Hello,

We sell dining furniture in the English manner of about 1850, in polished red-brown wood. Customers keep asking for a two-tier lazy susan to go with the tables. It should bear a close look beside them. This is a premium piece, and we expect to sell about 60 a year.

Dishes, jars and bottles go on the large lower tray, which guests turn. It should be 400 to 500 mm across. Fruit or flowers go on a small upper tray, which must stand still while the lower one turns. It needs a flat place for a bowl with a 160 mm base. Bottles 220 mm tall must fit anywhere on the lower tray and pass beneath the upper one. Guests talk across the table, so keep the whole thing under 420 mm high. One person lifts it on and off the table, so it should weigh no more than 4 kg.

Allow for 5 kg spread over the lower tray and 2 kg on the upper. Someone will also put a single 3 kg tureen near the edge, 200 mm from the centre, with nothing else on the stand. It must not tip. In both cases a finger at the rim should turn the tray with 5 N or less, and the base must not turn with it. The tray should stay where it is left, even on a table one degree out of level, and its rim should not rise and fall by more than 1 mm as it turns.

It lives in heated rooms, damp in summer and dry in winter, and is wiped with a damp cloth. A spilt 250 ml glass must not reach whatever the tray turns on. The table top must not be marked. People will pick the stand up by the middle and twist the top, and nothing may work loose. Owners should be able to open the turning parts for cleaning with one common hand tool.

We are a cabinet shop with the usual saws, lathes, router, presses and spray room. We buy in metal, plastic, glass, rubber and hardware from local firms.

Regards

## Design

**What the loads do**

The tureen sets the foot. It weighs 30 N and acts 200 mm from the axis. I expect the empty stand to weigh about 33 N. It only just balances the tureen if the tipping edge is 95 mm out, since 30 × (200 − 95) is about 33 × 95. I want a factor of two, which needs 129 mm. A rubber ring with its outer edge at 134 mm gives 33 × 0.134 = 4.4 Nm of holding against 30 × 0.066 = 2.0 Nm of tipping. The foot is therefore 276 mm across, well hidden under the tray.

The other load case is a sideways push on the top. The laden stand weighs 102 N and tips at 102 × 0.134 = 13.7 Nm, or 36 N at a height of 377 mm. Unless the foot is held down, no joint in the column can see more than that. At the column's 32 mm neck, 250 mm below the top, it makes 9 Nm or about 3 MPa, far below mahogany's strength along the grain.

**A still top above a turning tray**

The upper tray has to be held through the middle of the lower one, so there must be a fixed post with the lower tray running round it. The question is what it runs on.

A bought ball ring of 150 mm would be light to turn, but too light. At a rolling friction of 0.005, the balls carry about 100 N in all, since the tureen tilts the tray, and resist with 100 × 0.005 × 75 = 38 Nmm. The tureen on a table one degree out of level pulls with 30 × 0.0175 × 200 = 105 Nmm, so the tray would wander downhill. A plain bearing suits this job better because its friction is the brake.

A plain bush only as deep as the tray, say 22.5 mm, fails on wobble. With 0.1 mm of play, the rim at 226 mm moves 1.0 mm each way. So I let the bush hang down inside a hollow pedestal. It is 90 mm long and touches the spindle over two bands that span 82 mm. The same play then gives 0.28 mm each way.

A wooden post as the axle is out. A 30 mm post that moves 1 per cent with the seasons changes by 0.3 mm, three times the play.

The spindle is 303 stainless bar and the bush is acetal, which runs dry and cannot rust. Both journals are 19.9 mm, in a plain bore of 20, and the spindle is 19 mm between them. A larger lower journal would let the tray drop freely until about the last 24 mm. But the tray would then slide only 38 mm along the spindle, and an owner could never take it off. A 36 mm funnel finds the spindle from 8 mm aside.

The bush's lower end is a narrow ring of about 20 mm mean radius. It stands on a stainless base plate and carries the tray. With 5 kg spread on it, and about 13 N of tray and bush, turning takes 62 × 20 × 0.3 / 226 = 1.6 N. I take 0.2 to 0.3 for the dry friction.

With the tureen, the thrust ring takes 43 × 0.020 = 0.9 of the 6 Nm. The two journals, 62 mm apart, take the rest: 5.1 / 0.062 = 82 N each. The journals add 82 × (10 + 10) × 0.3 = 492 Nmm and the ring 258 Nmm, which makes 3.3 N at the rim.

**End play without wood in it**

Wood must not set the running clearance. The spindle is 90.4 mm long and the bush 90, and the spindle stands clamped between the base plate and a steel collar washer. The 0.4 mm difference is the end play. Acetal grows by about 90 × 0.0001 × 20 = 0.2 mm over 20 degrees, so the bush stays free. The tray clears the pedestal by 1.5 mm and the column by 0.8 mm.

**Wood that moves**

All the visible pieces are mahogany, for the colour and because it moves little. The foot's grain lies flat and the pedestal's stands upright, so I don't glue them. A 63 mm spigot sits dry in a 64 mm hole. Four 4 x 40 screws rise from the base plate through 5.5 mm holes in the foot and 27.5 mm into the pedestal. At about 1 per cent of seasonal movement the 64 mm hole changes by 0.6 mm, within its play.

The lower tray is held only near its centre, by four screws on a 62 mm circle, and can swell freely. Its floor is 9.5 mm thick, with a hub underneath that makes it 16 mm out to 280 mm across. Suppose only a strip as wide as the 78 mm flange carried the tureen. The bending at the flange's edge is 30 × 161 = 4,830 Nmm, which gives 1.5 MPa at 16 mm. At 9.5 mm it would be 4.1 MPa, close to what mahogany bears across the grain. The upper tray's 2 kg, even all at its rim, gives 0.3 MPa at the boss. Making the lower tray's whole floor 16 mm would cost about 0.2 kg and show a heavy edge.

**Spills**

The tray's rim stands 6.5 mm above its floor. A curb of the same height surrounds the centre hole, hidden in a recess in the column's base. A 250 ml spill lies under 2 mm deep, so the curb holds it.

**Twisting the top**

The column needs a lasting metal thread, so a bought M8 hanger bolt is glued 48 mm into its base and screws into the spindle. A dry thread would back off under a twist, so medium-strength thread locker fills it. About 27 mm of engagement gives π × 7.2 × 27 = 610 mm², and at 7 MPa and a 3.6 mm radius that holds 15 Nm. The laden rubber ring slips first: even at a high friction of 0.8 it holds only 102 × 0.8 × 0.125 = 10 Nm. In the wood, 11 Nm puts 11,000 / (π × 8 × 40 × 4) = 2.7 MPa round the bolt, where mahogany shears at about 8, and 1 MPa on the tenon's glue. Below, an M8 button screw at 15 Nm clamps spindle to plate with about 15 / (0.2 × 0.008) = 9.4 kN. I estimate that this joint slips at 12 to 15 Nm.

An owner who puts the stand together again may tighten that screw to only 5 Nm. The joint would then slip at 4 to 5 Nm, before the rubber does. So two 3 mm stainless pins, 7 mm from the axis, lock the spindle to the plate. If they alone bear 11 Nm, each takes 11 / (2 × 0.007) = 790 N, or 110 MPa, and such steel shears at about 300.

**Making sixty a year**

Moulds and special cutters don't pay at this number. The foot and boss are routed and turned from boards. The pedestal is turned from a glued block. Both trays are routed from each side, so they have no undercuts. The column is turned, then carved with small ball cutters in six indexed positions, and its ornament therefore repeats in threes and sixes. Plate and washer are laser-cut from one 4 mm sheet, and the rubber ring is laser-cut too. The holes for the two pins are drilled. Spindle and bush have their running diameters turned in one chucking. The wood is varnished before assembly, with glue faces masked.

**Putting it together**

1. The pedestal goes into the foot. The two pins are glued into the spindle's lower end. The spindle is screwed to the plate, held by a bar through its cross hole, and both go in from below with the four base screws.
2. The rubber ring is glued on.
3. The bush is screwed under the lower tray, the tray is lowered onto the spindle, and the collar washer is laid on top.
4. Boss and upper tray are screwed together and glued to the column's tenon, whose shoulder hides the screws. The hanger bolt is glued in and cures.
5. Thread locker goes into the spindle, and the column is screwed down by hand.

**Check against the brief**

- Lower tray 400 to 500 mm: met, about 453 mm across the points.
- Height under 420 mm: met, 377 mm.
- Bottles of 220 mm: met. The lowest place, under the boss beside the column, leaves 244 mm.
- Bowl base of 160 mm: met, with at least 183 mm of flat floor.
- Mass up to 4 kg: met by calculation at 3.4 kg. That is about 4.2 litres of wood at 0.6 kg per litre, 0.6 kg of steel and 0.2 kg of acetal.
- Tureen without tipping: met, 4.4 against 2.0 Nm. A hand leaning on the rim of the empty stand still tips it at 4.4 / 0.092 = 48 N. That stays open: the customer must say whether it is enough, or the foot must grow.
- Turning at 5 N or less: 1.6 N spread and 3.3 N with the tureen, to be tested because the friction is assumed.
- Base stays still: to be tested. With the tureen on one side I estimate that the foot slips at 6 to 7 N, about twice the turning force.
- Upper tray stands still: met while the base does, since pins lock its spindle to the plate.
- Stays where left: met by calculation. Even at a friction of 0.2, about 500 Nmm resists the 105 Nmm.
- Rim within 1 mm: not shown. The play gives 0.6 mm, which leaves 0.4 mm for tolerances, the flatness of the wood and its bending under the tureen. The 78 mm strip alone would bend about 2 mm, so the whole tray's bending must be worked out before release, and the hub thickened if it is too much. Flatness and bending are then to be tested.
- Spills: met for the bearing. Liquid can creep under the column's plinth, where only varnish protects the wood.
- Damp, dry air and wiping: the wood has room to move, but the varnish is to be tested, also on the plinth's end grain.
- Table not marked: non-marking rubber, to be tested on the customer's polish.
- Nothing works loose: to be tested. By calculation the rubber slips on the table before the column's joints give. I want each upper tray to bear 11 Nm after the thread locker has cured. The first piece must also bear it with the spindle screw tightened by an owner's key. On a lifted stand no rubber slips, so a strong hand's twist must be measured, and the joints strengthened if it passes 11 Nm.
- Cleaning with one tool: met. A 5 mm key takes out the spindle screw from below. The column then draws the spindle up out of the bush, and the tray lifts off the pedestal, which bares both journals and the bore. To close the stand, the owner turns the column until the pins drop into the plate, and puts the screw back.
- Premium cost: not costed.
- Appearance: for the customer to judge on a first piece.

design.py (build123d, millimetres) builds the pieces and their assembly, and ends with product, the parts list, where each made piece names the folder of its shop programs. Its other words: bodies: what moves as one, the first standing still; joins: how the copies of a body hold; joints: a tree, each at 0 in the pose drawn; order: each copy with the way it comes from, and how far; show: about six seconds of the product at work; carries: the load of its use; yearly: how many are made in a year; spec: the ratings, loads, sizes and flows of such a product; turn: leaves its place by turning.

FILE: design.py
"""Two-tier mahogany lazy susan: the lower tray turns on a fixed spindle, the upper one stands still."""
import math

from build123d import *


# A profile is a list of rows (radius, height), joined by lines. A third number makes the way
# to that row an arc of that radius (negative: hollow); SMOOTH makes it an arc without a kink.
SMOOTH = "smooth"
GLUE = 0.1  # play in glued seats

# Bearing. The tray's long bush stands on the base plate and runs on two journals, far apart, which keep the tray level.
BORE_D, WAIST_D, JOURNAL_L, TAPER_L = 20, 19, 24, 4  # both journals have one size, so that the spindle draws right out of the bush
RUN_PLAY, END_PLAY = 0.1, 0.4  # the spindle is longer than the bush by the end play
CHAMFER = 0.5
TOMMY_D, TOMMY_Z = 6, 39  # a bar through this hole holds the spindle while its screw is tightened
BUSH_D, FUNNEL_D = 46, 36  # the ring between them carries the tray; the funnel finds the spindle
FLANGE_D, FLANGE_T = 78, 18
SLEEVE_D, SLEEVE_PLAY, SLEEVE_PROUD = 28, 0.4, 0.5  # where the bush passes through the tray
PLATE_D, PLATE_T, WASHER_D = 110, 4, 44  # base plate and collar washer come from one sheet
TRAY_GAP, PLINTH_GAP = 1.5, 0.8  # under and over the tray, so that no wood rubs

# Fastenings
BOLT_D, BOLT_PITCH, BOLT_OUT, BOLT_CLEAR = 8, 1.25, 32, 8.4  # the hanger bolt's ISO 261 M8 end
BOLT_IN, BOLT_LEAD, SHANK_D, SHANK_L = 48, 3.6, 7.1, 8  # its wood thread and plain middle
BOLT_PILOT, BOLT_DEPTH, SHANK_HOLE = 6, BOLT_IN + 2, SHANK_D + GLUE
BUTTON_L, BUTTON_D, BUTTON_H, KEY_AF, KEY_DEPTH = 20, 14, 4.4, 5, 3  # the spindle's ISO 7380 M8 screw
TOP_THREAD, LOW_THREAD = BOLT_OUT - PLATE_T + 6, BUTTON_L - PLATE_T + 6  # tapped well past both tips
TAP_DRILL, TAP_ROOM, CENTRE_D = 6.8, 4, 9.5
PINS, PIN_RING, PIN_D, PIN_L, PIN_OUT, PIN_CLEAR = 2, 7, 3, 10, 3.5, 3.2  # they lock the spindle to the base plate, even if its screw is slack
SCREW_D, SCREW_L, SCREW_SUNK, SCREW_CLEAR, SCREW_PILOT = 4, 30, 0.5, 4.5, 2.8  # wood screws
SINK_D = 2 * (SCREW_D + SCREW_SUNK)
BUSH_SCREWS, BUSH_RING, BUSH_PILOT = 4, 31, 13
BASE_SCREWS, BASE_RING, BASE_SCREW_L, BASE_PILOT, BASE_CLEAR = 4, 44, 40, 28, 5.5  # through plate and foot into the pedestal

# Foot
GRIP_D, GRIP_BORE, GRIP_T = 268, 230, 1  # a ring of non-marking rubber
FOOT_R, FOOT_H = 138, 18
FOOT_EDGE = [(FOOT_R - 0.6, 0), (FOOT_R - 0.6, 3, 2.2), (FOOT_R - 2, 3), (122.5, 12.5, 19), (117.5, 17, SMOOTH), (116.2, FOOT_H, SMOOTH)]
FLUTES, FLUTE_R, FLUTE_DEPTH = (97.5, 106.5), 4, 1.8
RELIEF_D, RELIEF_DEPTH = 226, 1
PLATE_SEAT_D, PLATE_SEAT = PLATE_D + 2, 9
SPIGOT_D, SPIGOT_L, SPIGOT_PLAY = 64, 5.5, 1  # dry and loose, since the grain of foot and pedestal crosses

# Pedestal
PEDESTAL_H, DRUM_R, DRUM_Z = 56.5, 55, 36
PEDESTAL = [(79, 0), (79, 2.5), (77.5, 2.5), (77.5, 4.5), (73, 9.5, 5.1), (73, 12.5), (DRUM_R, DRUM_Z, -24.5), (DRUM_R, PEDESTAL_H)]
WELL_D, MOUTH_D, MOUTH_DEPTH = BUSH_D + 4, FLANGE_D + 4, FLANGE_T  # room round the bush and its flange

# Trays. A lobe is an arc of the outline: (angle, distance from the axis at that angle, its radius).
# The rim's rows are (distance outside the outline, height).
GROUPS = 8
GROUP = 360 / GROUPS
TRAY_TURN = -4
LOWER_R, LOWER_H, LOWER_FLOOR = 226, 16, 9.5
CREST_AT, CREST_R, HOLLOW_R, SCALLOP_R, HOLLOW_IN = 5, 40, 45, 42, 5
CREST_MID, HOLLOW_MID = LOWER_R - CREST_R, LOWER_R - HOLLOW_IN + HOLLOW_R  # their centres; the two arcs touch and make an ogee
HOLLOW_AT = CREST_AT + math.degrees(math.acos((CREST_MID**2 + HOLLOW_MID**2 - (CREST_R + HOLLOW_R) ** 2) / (2 * CREST_MID * HOLLOW_MID)))
LOWER_LOBES = [(CREST_AT, LOWER_R, CREST_R), (HOLLOW_AT, LOWER_R - HOLLOW_IN, -HOLLOW_R), (GROUP / 2, LOWER_R - HOLLOW_IN, -SCALLOP_R),
               (GROUP - HOLLOW_AT, LOWER_R - HOLLOW_IN, -HOLLOW_R), (GROUP - CREST_AT, LOWER_R, CREST_R)]
LIP = 2
LOWER_OUTSIDE = [(-17, 0), (0, LOWER_H - LIP, 18), (-LIP, LOWER_H, LIP)]
LOWER_INSIDE = [(-13, LOWER_FLOOR), (-4.5, LOWER_H, 9)]
HUB_R, HUB_H, HUB_TAPER = 140, 6.5, 40  # the floor is thicker underneath, where a hand on the rim bends it most
HUB = [(HUB_R, -HUB_H), (HUB_R + HUB_TAPER, 0)]
CURB_D = 42  # as high as the rim, inside the plinth: it keeps spills out of the bearing
UPPER_R, UPPER_H = 109.5, 21
UPPER_FLOOR = 15
UPPER_LOBES = [(0, UPPER_R - 1.5, 26), (GROUP / 2, UPPER_R, 50)]
UPPER_OUTSIDE = [(-17, 0), (0, UPPER_H - LIP, 22), (-LIP, UPPER_H, LIP)]
UPPER_INSIDE = [(-12, UPPER_FLOOR), (-4.5, UPPER_H, 8)]

# Column
COLUMN_H, COLUMN_TURN = 243, -69
TENON_D, TENON_L = 20, 18
RECESS_D = CURB_D + 4  # for the curb and the collar washer
BEADS, BEAD_D, BEAD_RING, BEAD_Z, BAND_R = 18, 5.6, 17.6, 201, 18.3
PLINTH_R, PLINTH_H, COLLAR_TOP = 32, 6.5, 15.5
PLINTH = [(PLINTH_R, 0), (PLINTH_R, PLINTH_H)]
COLLAR = [(30.2, PLINTH_H), (30.2, 7.6), (28, COLLAR_TOP, 4.6)]  # the quirk under it is a tool wide
NECK = [(27, COLLAR_TOP), (27, 17), (16, 33, -17.2), (25, 50.5, SMOOTH), (26, 50.5)]
BULB = [(26, 52), (34.2, 69, 21.7), (29, 87, SMOOTH), (25.3, 114.5, SMOOTH), (25.3, 115.5)]
SHAFT = [(24, 116.5), (15.6, 130, -17), (15.2, 190, SMOOTH), (BAND_R, 196, SMOOTH), (BAND_R, 205.5)]
CUP = [(19.2, 205.5), (22, 214, 15), (23, 226), (27.5, 230.5, -5)]
RINGS = [(27.5, 233), (31, 238.5, 6), (32.3, 238.5), (32.3, COLUMN_H)]
COLUMN = PLINTH + COLLAR + NECK + BULB + SHAFT + CUP + RINGS

# Carving, unrolled: rows and points are (distance round the column, height). Each figure is half of a mirrored pair.
UNROLLED, PATTERN_AT = 2, 36  # degrees to the millimetre; distance of the flat pattern from the axis
CARTOUCHES, OVALS = 3, 6
CARVE_DEPTH, VEIN_D, VEIN_DEPTH = 1.2, 1.5, 0.65  # the leaves lie level with the bulb, and all veins have one width
NOOK = -1.1  # the corners of the ground are round
CORE = [(30.5, PLINTH_H), (28, 17, 14), *((r - CARVE_DEPTH, *rest) for r, *rest in BULB)]  # what the figures are sunk to
GROUND = [(0, 102.5), (5.6, 107, 5.8), (6.7, 107.9, NOOK), (9.5, 107.9), (19, 111.6, -14), (24.8, 111.6),  # lappet
          (25.4, 109.6, NOOK), (20.8, 101.2, 15), (19.2, 100.5, NOOK), (16, 97, 3), (17, 92.2, 12), (15.6, 90.8, NOOK), (9, 92, 14), (8.9, 90.6), (7.7, 89.6, NOOK),  # leaves
          (1.2, 84.5, 5.8), (6, 80, 4.7), (10.4, 80.7), (10.8, 78.6, NOOK), (8.5, 78),  # scroll
          (11.2, 73.2, -10), (10.2, 71.7, NOOK), (8.6, 68, 2.2), (9.4, 64.5, -7), (4.5, 61.5, -3.3), (2.2, 63.5), (0, 64.5, 3)]  # cartouche
VEINS = [[(10, 55.5), (14, 61), (15.5, 68), (15.2, 76), (12.5, 82.5), (8.8, 84.8), (5.5, 84)],
         [(12, 54), (16.5, 60), (18, 68), (17.8, 77), (14.5, 84), (10, 87.3), (6.2, 87.6), (3.5, 85.8), (3.6, 82.3)],
         [(15.5, 54.5), (19, 60.5), (20.5, 68), (20.2, 77), (17.5, 84.5), (14, 88), (10.5, 90)],
         [(19.5, 55), (22.2, 61.5), (23.5, 69), (23.5, 78), (22, 85), (18.8, 89.5)],
         [(22.5, 55), (25, 62), (26, 70), (26, 80), (24.8, 88), (22.2, 94), (19.5, 98.5)],
         [(24.5, 53.5), (27.2, 61), (28.5, 70), (28.5, 80), (28, 89), (26.8, 96), (25, 102)],
         [(12.2, 63), (13.2, 69), (13, 74), (11.5, 77.5)]]
MIDRIB = [(0, 86), (0, 92), (0, 99), (0, 107)]
LEAF_CHIP = [(0, 56.5), (0.8, 56.5), (1.7, 58.1, -NOOK), (1, 60), (0, 60.6, -NOOK)]
EYE_Z, EYE_R, EYE_DEPTH = 108.5, 2.5, 1.2
CRESCENT = [(4.3, 6.6), (4.3, 16.4, 5.2), (8.6, 16.4), (8.6, 6.6, -7), (4.3, 6.6)]
DART_CHIP = [(0, 6.6), (2.1, 6.6), (1, 11.2), (0, 12, -NOOK)]
DART_LINE = [(11.6, 8.5), (12.1, 10), (12.1, 11.5), (11.8, 13), (11, 14.3)]
DART_SWAG = [(12.6, 14.6), (13.8, 13.9), (15, 13.5), (16.2, 13.9), (17.4, 14.6)]

# Boss
BOSS_R, BOSS_H, DISC_T = 51.5, 19, 5.5
BOSS = [(34.5, 0), (BOSS_R, BOSS_H - DISC_T, -18), (BOSS_R, BOSS_H)]
SCREWS, SCREW_RING, PILOT_DEPTH = 3, 22, 12  # over the column's shoulder

# Heights above the table
SPINDLE_Z = GRIP_T + PLATE_SEAT
PLATE_Z = SPINDLE_Z - PLATE_T
PEDESTAL_Z = GRIP_T + FOOT_H
HUB_Z = PEDESTAL_Z + PEDESTAL_H + TRAY_GAP
LOWER_Z = HUB_Z + HUB_H
WASHER_Z = LOWER_Z + LOWER_H + SLEEVE_PROUD + END_PLAY
COLUMN_Z = LOWER_Z + LOWER_FLOOR + PLINTH_GAP
BOSS_Z = COLUMN_Z + COLUMN_H
UPPER_Z = BOSS_Z + BOSS_H

SPINDLE_L, FLANGE_TOP, RECESS_DEPTH = WASHER_Z - SPINDLE_Z, HUB_Z - SPINDLE_Z, WASHER_Z + PLATE_T - COLUMN_Z
BUSH_L, FLANGE_Z = SPINDLE_L - END_PLAY, FLANGE_TOP - FLANGE_T
JOURNAL_R, WAIST_R = (BORE_D - RUN_PLAY) / 2, WAIST_D / 2
SLEEVE_R, SPIGOT_R = (SLEEVE_D - SLEEVE_PLAY) / 2, (SPIGOT_D - SPIGOT_PLAY) / 2
SPINDLE = [(JOURNAL_R - CHAMFER, 0), (JOURNAL_R, CHAMFER), (JOURNAL_R, JOURNAL_L), (WAIST_R, JOURNAL_L + TAPER_L),
           (WAIST_R, SPINDLE_L - JOURNAL_L - TAPER_L), (JOURNAL_R, SPINDLE_L - JOURNAL_L), (JOURNAL_R, SPINDLE_L - CHAMFER), (JOURNAL_R - CHAMFER, SPINDLE_L)]
BARREL = [(BUSH_D / 2 - CHAMFER, 0), (BUSH_D / 2, CHAMFER), (BUSH_D / 2, FLANGE_Z), (FLANGE_D / 2, FLANGE_Z)]
SLEEVE = [(FLANGE_D / 2, FLANGE_TOP), (SLEEVE_R, FLANGE_TOP), (SLEEVE_R, BUSH_L - CHAMFER), (SLEEVE_R - CHAMFER, BUSH_L)]
BORE = [(FUNNEL_D / 2, 0), (BORE_D / 2, (FUNNEL_D - BORE_D) / 2), (BORE_D / 2, BUSH_L)]
SPIGOT = [(SPIGOT_R - 1, -SPIGOT_L), (SPIGOT_R, 1 - SPIGOT_L), (SPIGOT_R, 0)]
TENON = [((TENON_D - GLUE) / 2, COLUMN_H), ((TENON_D - GLUE) / 2, COLUMN_H + TENON_L - 1), ((TENON_D - GLUE) / 2 - 1, COLUMN_H + TENON_L)]
STATIONS = [k / 6 for k in range(7)]  # even steps along an arc
UP, OVER = (Align.CENTER, Align.CENTER, Align.MIN), Rot(180, 0, 0)


def profile(rows):
    """The lines and arcs through the rows, in order."""
    edges = []
    with BuildLine(mode=Mode.PRIVATE):
        for a, (r, z, *bend) in zip(rows, rows[1:]):
            if not bend:
                edges.append(Line(a[:2], (r, z)))
            elif bend == [SMOOTH]:
                edges.append(TangentArc(a[:2], (r, z), tangent=edges[-1] % 1))
            else:
                edges.append(RadiusArc(a[:2], (r, z), -bend[0]))
    return edges


def turned(rows):
    with BuildPart() as body:
        with BuildSketch(Plane.XZ):
            with BuildLine():
                add(profile([(0, rows[0][1]), *rows, (0, rows[-1][1]), (0, rows[0][1])]))
            make_face()
        revolve(axis=Axis.Z)
    return body.part


def polar(r, angle):
    return Vector(r, 0).rotate(Axis.Z, angle)


def rim(lobes, out):
    """A tray's outline, moved outward by out: (start, middle, end) of each arc."""
    circles = [(polar(reach - r, angle + k * GROUP), r + out) for k in range(GROUPS) for angle, reach, r in lobes]
    corners = []
    for (a, ra), (b, rb) in zip(circles[-1:] + circles, circles):
        gap, way = (b - a).length, (b - a).normalized()
        along = (ra**2 - rb**2 + gap**2) / (2 * gap)
        aside = way.rotate(Axis.Z, 90) * math.sqrt(max(round(ra**2 - along**2, 6), 0))
        corners.append(min(a + way * along + aside, a + way * along - aside, key=lambda p: abs(p.length - lobes[0][1] - out)))
    return [(p, c + ((p + q) / 2 - c).normalized() * abs(r), q) for (c, r), p, q in zip(circles, corners, corners[1:] + corners)]


def lobed(lobes, rows):
    """The body whose side has the profile of the rows all along the lobes."""
    with BuildPart() as body:
        for edge in profile(rows):
            for out, z, _ in edge.positions(STATIONS):
                with BuildSketch(Plane.XY.offset(z)):
                    with BuildLine():
                        for arc in rim(lobes, out):
                            ThreePointArc(*arc)
                    make_face()
            loft()
    return body.part


def pattern(rows):
    """A carved figure, laid flat as seen from the column's axis; an open one is closed by its mirror image."""
    with BuildSketch(mode=Mode.PRIVATE) as figure:
        with BuildLine():
            for edge in profile(rows):
                Spline(*[(PATTERN_AT * math.tan(math.radians(p.X * UNROLLED)), p.Y) for p in edge.positions(STATIONS)])
            if rows[0] != rows[-1]:
                mirror(about=Plane.YZ)
        make_face()
    return figure.face()


def sunk(rows):
    """What the carver takes out of a figure; its walls point at the axis."""
    with BuildPart() as waste:
        for share in (1 / 3, 1):
            with BuildSketch(Plane.YZ.offset(PATTERN_AT * share)):
                add(pattern(rows))
                scale(by=(share, 1, 1), about=(0, 0, 0))
        loft(ruled=True)
        add(turned(CORE), mode=Mode.SUBTRACT)
    return waste.part


def on_column(blank, around, z, lift):
    angle = around * UNROLLED
    point, normal = blank.find_intersection_points(Axis(polar(2 * PATTERN_AT, angle) + (0, 0, z), polar(-1, angle)))[0]
    return point + normal * lift


def vein_line(blank, points):
    """The middle of a gouge cut, which runs out of the wood at both ends."""
    depths = [-0.1, *[VEIN_DEPTH] * (len(points) - 2), -0.1]
    return Edge.make_spline([on_column(blank, *p, VEIN_D / 2 - depth) for p, depth in zip(points, depths)])


def vein(blank, points):
    line = vein_line(blank, points)
    with BuildPart() as waste:
        with BuildSketch(Plane(line @ 0, z_dir=line % 0)):
            Circle(VEIN_D / 2)
        sweep(path=line)
    return waste.part


def make_foot():
    with BuildPart() as foot:
        add(turned(FOOT_EDGE))
        with Locations((0, 0, FOOT_H + FLUTE_R - FLUTE_DEPTH)):
            for r in FLUTES:
                Torus(r, FLUTE_R, mode=Mode.SUBTRACT)
        Cylinder(RELIEF_D / 2, RELIEF_DEPTH, align=UP, mode=Mode.SUBTRACT)
        with Locations(OVER):
            CounterBoreHole(SPIGOT_D / 2, PLATE_SEAT_D / 2, PLATE_SEAT)
        with PolarLocations(BASE_RING, BASE_SCREWS):
            Hole(BASE_CLEAR / 2)
    return foot.part


def make_pedestal():
    with BuildPart() as pedestal:
        add(turned(SPIGOT + PEDESTAL))
        with Locations((0, 0, PEDESTAL_H)):
            CounterBoreHole(WELL_D / 2, MOUTH_D / 2, MOUTH_DEPTH)
        with PolarLocations(BASE_RING, BASE_SCREWS):
            Cylinder(SCREW_PILOT / 2, BASE_PILOT, align=UP, mode=Mode.SUBTRACT)
    return pedestal.part


def make_lower_tray():
    with BuildPart() as tray:
        add(lobed(LOWER_LOBES, LOWER_OUTSIDE))
        add(turned(HUB))
        add(lobed(LOWER_LOBES, LOWER_INSIDE), mode=Mode.SUBTRACT)
        Cylinder(CURB_D / 2, LOWER_H, align=UP)
        Hole(SLEEVE_D / 2)
        with Locations((0, 0, -HUB_H)), PolarLocations(BUSH_RING, BUSH_SCREWS):
            Cylinder(SCREW_PILOT / 2, BUSH_PILOT, align=UP, mode=Mode.SUBTRACT)
    return tray.part


def make_upper_tray():
    with BuildPart() as tray:
        add(lobed(UPPER_LOBES, UPPER_OUTSIDE))
        add(lobed(UPPER_LOBES, UPPER_INSIDE), mode=Mode.SUBTRACT)
        with PolarLocations(SCREW_RING, SCREWS):
            Cylinder(SCREW_PILOT / 2, PILOT_DEPTH, align=UP, mode=Mode.SUBTRACT)
    return tray.part


def make_column():
    blank = turned(COLUMN + TENON)
    bulb_half = [vein(blank, points) for points in VEINS]
    collar_half = [sunk(CRESCENT), vein(blank, DART_LINE)]
    cartouche = [sunk(GROUND), *bulb_half, *(cut.mirror(Plane.XZ) for cut in bulb_half)]
    leaf = [cut.rotate(Axis.Z, 180 / CARTOUCHES) for cut in (sunk(LEAF_CHIP), vein(blank, MIDRIB))]
    oval = [*collar_half, *(cut.mirror(Plane.XZ) for cut in collar_half)]
    dart = [sunk(DART_CHIP).rotate(Axis.Z, 180 / OVALS), vein(blank, DART_SWAG)]
    with BuildPart() as column:
        add(blank)
        Cylinder(RECESS_D / 2, RECESS_DEPTH, align=UP, mode=Mode.SUBTRACT)
        with Locations(Pos(0, 0, RECESS_DEPTH) * OVER):
            CounterBoreHole(BOLT_PILOT / 2, SHANK_HOLE / 2, SHANK_L, BOLT_DEPTH)
        with Locations((0, 0, BEAD_Z)), PolarLocations(BEAD_RING, BEADS):
            Sphere(BEAD_D / 2, rotation=(0, 0, 180))
        with PolarLocations(0, CARTOUCHES), Locations(on_column(blank, 0, EYE_Z, EYE_R - EYE_DEPTH)):
            Sphere(EYE_R, mode=Mode.SUBTRACT)
        with PolarLocations(0, OVALS):
            add(oval + dart, mode=Mode.SUBTRACT)
        with PolarLocations(0, CARTOUCHES):
            add(cartouche + leaf, mode=Mode.SUBTRACT)
    return column.part


def make_boss():
    with BuildPart() as boss:
        add(turned(BOSS))
        Hole(TENON_D / 2)
        with Locations(OVER), PolarLocations(SCREW_RING, SCREWS):
            CounterSinkHole(SCREW_CLEAR / 2, SINK_D / 2, counter_sink_angle=90)
    return boss.part


def make_spindle():
    with BuildPart() as spindle:
        add(turned(SPINDLE))
        for end, depth in ((Pos(0, 0, SPINDLE_L), TOP_THREAD), (OVER, LOW_THREAD)):
            with Locations(end):
                CounterBoreHole(TAP_DRILL / 2, BOLT_D / 2, depth, depth + TAP_ROOM)
                CounterSinkHole(BOLT_D / 2, CENTRE_D / 2, depth, counter_sink_angle=60)
        with Locations(Pos(0, 0, TOMMY_Z) * Rot(0, 90, 0)):
            Hole(TOMMY_D / 2)
        with PolarLocations(PIN_RING, PINS):
            Cylinder((PIN_D + GLUE) / 2, PIN_L - PIN_OUT, align=UP, mode=Mode.SUBTRACT)
    return spindle.part


def make_bush():
    with BuildPart() as bush:
        add(turned(BARREL + SLEEVE))
        add(turned(BORE), mode=Mode.SUBTRACT)
        with Locations(Pos(0, 0, FLANGE_Z) * OVER), PolarLocations(BUSH_RING, BUSH_SCREWS):
            CounterSinkHole(SCREW_CLEAR / 2, SINK_D / 2, counter_sink_angle=90)
    return bush.part


def ring(outer, inner, thickness):
    with BuildPart() as disc:
        with BuildSketch():
            Circle(outer / 2)
            Circle(inner / 2, mode=Mode.SUBTRACT)
        extrude(amount=thickness)
    return disc.part


def make_base_plate():
    with BuildPart() as plate:
        add(ring(PLATE_D, BOLT_CLEAR, PLATE_T))
        with PolarLocations(PIN_RING, PINS):
            Hole(PIN_CLEAR / 2)
        with Locations(OVER), PolarLocations(BASE_RING, BASE_SCREWS):
            CounterSinkHole(SCREW_CLEAR / 2, SINK_D / 2, counter_sink_angle=90)
    return plate.part


def make_collar_washer():
    return ring(WASHER_D, BOLT_CLEAR, PLATE_T)


def make_grip_ring():
    return ring(GRIP_D, GRIP_BORE, GRIP_T)

def make_hanger_bolt():
    r = BOLT_D / 2
    return turned([(1, -BOLT_IN), (r, BOLT_D - BOLT_IN), (r, -SHANK_L), (SHANK_D / 2, -SHANK_L), (SHANK_D / 2, 0), (r, 0), (r, BOLT_OUT - CHAMFER), (r - CHAMFER, BOLT_OUT)])


def make_spindle_screw():
    r = BOLT_D / 2
    with BuildPart() as screw:
        add(turned([(r - CHAMFER, -BUTTON_L), (r, CHAMFER - BUTTON_L), (r, 0), (BUTTON_D / 2, 0), (BUTTON_D / 2, 0.7), (3.2, BUTTON_H, 7)]))
        with BuildSketch(Plane.XY.offset(BUTTON_H)):
            RegularPolygon(KEY_AF / 2, 6, major_radius=False)
        extrude(amount=-KEY_DEPTH, mode=Mode.SUBTRACT)
    return screw.part

def make_lock_pin():
    r = PIN_D / 2
    return turned([(r - CHAMFER, 0), (r, CHAMFER), (r, PIN_L - CHAMFER), (r - CHAMFER, PIN_L)])


def make_screw(length=SCREW_L):
    return turned([(0.15, -length), (SCREW_D / 2, 1.2 * SCREW_D - length), (SCREW_D / 2, -SCREW_D / 2), (SCREW_D, 0)])


if __name__ == "__main__":
    screw, base_screw, pin, driven = make_screw(), make_screw(BASE_SCREW_L), make_lock_pin(), Pos(0, 0, SCREW_SUNK) * OVER
    plate = Pos(0, 0, PLATE_Z)
    bush = Pos(0, 0, SPINDLE_Z) * Rot(0, 0, TRAY_TURN)
    top = Pos(0, 0, BOSS_Z) * Rot(0, 0, TRAY_TURN)
    assembly = Compound(children=[
        Pos(0, 0, GRIP_T) * make_foot(),  # Foot-1
        Pos(0, 0, 0) * make_grip_ring(),  # Grip ring-1
        Pos(0, 0, PEDESTAL_Z) * make_pedestal(),  # Pedestal-1
        plate * make_base_plate(),  # Base plate-1
        *[plate * place * driven * base_screw for place in PolarLocations(BASE_RING, BASE_SCREWS)],  # Base screw
        Pos(0, 0, SPINDLE_Z) * make_spindle(),  # Spindle-1
        *[Pos(0, 0, SPINDLE_Z - PIN_OUT) * place * pin for place in PolarLocations(PIN_RING, PINS)],  # Lock pin
        plate * OVER * make_spindle_screw(),  # Spindle screw-1
        Pos(0, 0, LOWER_Z) * Rot(0, 0, TRAY_TURN) * make_lower_tray(),  # Lower tray-1
        bush * make_bush(),  # Bush-1
        *[bush * Pos(0, 0, FLANGE_Z) * place * driven * screw for place in PolarLocations(BUSH_RING, BUSH_SCREWS)],  # Bush screw
        Pos(0, 0, WASHER_Z) * make_collar_washer(),  # Collar washer-1
        Pos(0, 0, COLUMN_Z) * Rot(0, 0, COLUMN_TURN) * make_column(),  # Column-1
        Pos(0, 0, COLUMN_Z + RECESS_DEPTH) * OVER * make_hanger_bolt(),  # Hanger bolt-1
        top * make_boss(),  # Boss-1
        top * Pos(0, 0, BOSS_H) * make_upper_tray(),  # Upper tray-1
        *[top * place * driven * screw for place in PolarLocations(SCREW_RING, SCREWS)],  # Screw
    ])


def copies(name, count):
    return [f"{name}-{k + 1}" for k in range(count)]


WOOD = {"material": "mahogany", "finish": "mahogany"}  # foot, pedestal and trays are joined boards, each drawn as one solid
SHEET = {"material": "stainless steel 304", "finish": "stainless steel"}
M8 = {"d": BOLT_D, "pitch": BOLT_PITCH}
ABOVE, BELOW = [0, 0, 1], [0, 0, -1]
product = {
    "name": "Two-tier mahogany lazy susan",
    "yearly": 60,
    "pieces": {
        "Foot": {"folder": "foot", **WOOD},
        "Pedestal": {"folder": "pedestal", **WOOD},
        "Lower tray": {"folder": "lower_tray", **WOOD},
        "Column": {"folder": "column", **WOOD},
        "Boss": {"folder": "boss", **WOOD},
        "Upper tray": {"folder": "upper_tray", **WOOD},
        "Spindle": {"folder": "spindle", "material": "stainless steel 303", "finish": "stainless steel",
                    "threads": [{"male": False, **M8, "from": [0, 0, SPINDLE_L - TOP_THREAD], "to": [0, 0, SPINDLE_L]},
                                {"male": False, **M8, "from": [0, 0, 0], "to": [0, 0, LOW_THREAD]}]},
        "Bush": {"folder": "bush", "material": "acetal (POM)", "finish": "black plastic"},
        "Base plate": {"folder": "base_plate", **SHEET},
        "Collar washer": {"folder": "collar_washer", **SHEET},
        "Grip ring": {"folder": "grip_ring", "material": "rubber EPDM", "finish": "dark grey rubber"},
        "Hanger bolt": {"bought": "hanger bolt M8 x 80, zinc steel", "material": "zinc steel", "finish": "zinc steel", "grams": 19.4,
                        "threads": [{"male": True, **M8, "from": [0, 0, 0], "to": [0, 0, BOLT_OUT]},
                                    {"male": True, "d": BOLT_D, "pitch": -BOLT_LEAD, "from": [0, 0, -SHANK_L], "to": [0, 0, -BOLT_IN]}]},
        "Lock pin": {"bought": f"parallel pin {PIN_D} x {PIN_L}, stainless steel", "material": "stainless steel 303", "finish": "stainless steel", "grams": 0.6},
        "Spindle screw": {"bought": f"ISO7380 M{BOLT_D}x{BUTTON_L}"},
        "Base screw": {"bought": f"WOOD {SCREW_D}x{BASE_SCREW_L}"},
        "Bush screw": {"bought": f"WOOD {SCREW_D}x{SCREW_L}"},
        "Screw": {"bought": f"WOOD {SCREW_D}x{SCREW_L}"},
    },
    "bodies": {"stand": ["Foot-1"], "tray": ["Lower tray-1", "Bush-1", *copies("Bush screw", BUSH_SCREWS)]},
    "joins": [["Grip ring-1", "Foot-1", "glue"], ["Boss-1", "Column-1", "glue"], ["Hanger bolt-1", "Column-1", "glue"],
              *[[name, "Spindle-1", "glue"] for name in copies("Lock pin", PINS)],
              ["Hanger bolt-1", "Spindle-1", "glue"]],  # medium-strength thread locker fills the M8 thread, so that a twist of the upper tray cannot undo it
    "joints": [{"name": "turn", "type": "hinge", "on": "stand", "moves": "tray", "at": [0, 0, LOWER_Z], "axis": ABOVE}],
    "order": [
        {"put": ["Foot-1"]},
        {"put": ["Pedestal-1"], "from": ABOVE, "travel": 20},
        {"group": "axle", "steps": [
            {"put": ["Spindle-1"]},
            {"put": copies("Lock pin", PINS), "from": BELOW, "travel": 10},
            {"put": ["Base plate-1"], "from": BELOW, "travel": 10},
            {"put": ["Spindle screw-1"], "from": BELOW, "travel": 30}]},  # tightened to 15 Nm
        {"put": ["@axle"], "from": BELOW, "travel": 110},
        {"put": copies("Base screw", BASE_SCREWS), "from": BELOW, "travel": 50},
        {"put": ["Grip ring-1"], "from": BELOW, "travel": 10},
        {"group": "tray", "steps": [
            {"put": ["Lower tray-1"]},
            {"put": ["Bush-1"], "from": BELOW, "travel": 30},
            {"put": copies("Bush screw", BUSH_SCREWS), "from": BELOW, "travel": 85}]},
        {"put": ["@tray"], "from": ABOVE, "travel": 100},
        {"put": ["Collar washer-1"], "from": ABOVE, "travel": 10},
        {"group": "top", "steps": [
            {"put": ["Upper tray-1"]},
            {"put": ["Boss-1"], "from": BELOW, "travel": 10},
            {"put": copies("Screw", SCREWS), "from": BELOW, "travel": 40},
            {"put": ["Column-1"], "from": BELOW, "travel": 25},
            {"put": ["Hanger bolt-1"], "from": BELOW, "travel": 70}]},
        {"put": ["@top"], "from": ABOVE, "travel": 45},  # thread locker goes into the spindle first; screwed down by hand onto the collar washer, not pushed
    ],
    "show": [{"move": {"turn": 120}, "seconds": 2}, {"move": {"turn": 360}, "seconds": 2.5}, {"move": {"turn": 290}, "seconds": 1.5}],
    "carries": [{"on": ["Lower tray-1"], "newtons": 50}, {"on": ["Upper tray-1"], "newtons": 20}],
    "spec": {"size": [450, 450, 380], "grams": 3400,
             "loads": [{"on": "Lower tray-1", "newtons": 30, "way": BELOW, "at": [0, 200, LOWER_Z + LOWER_FLOOR]}]},  # a full dish by the rim
}
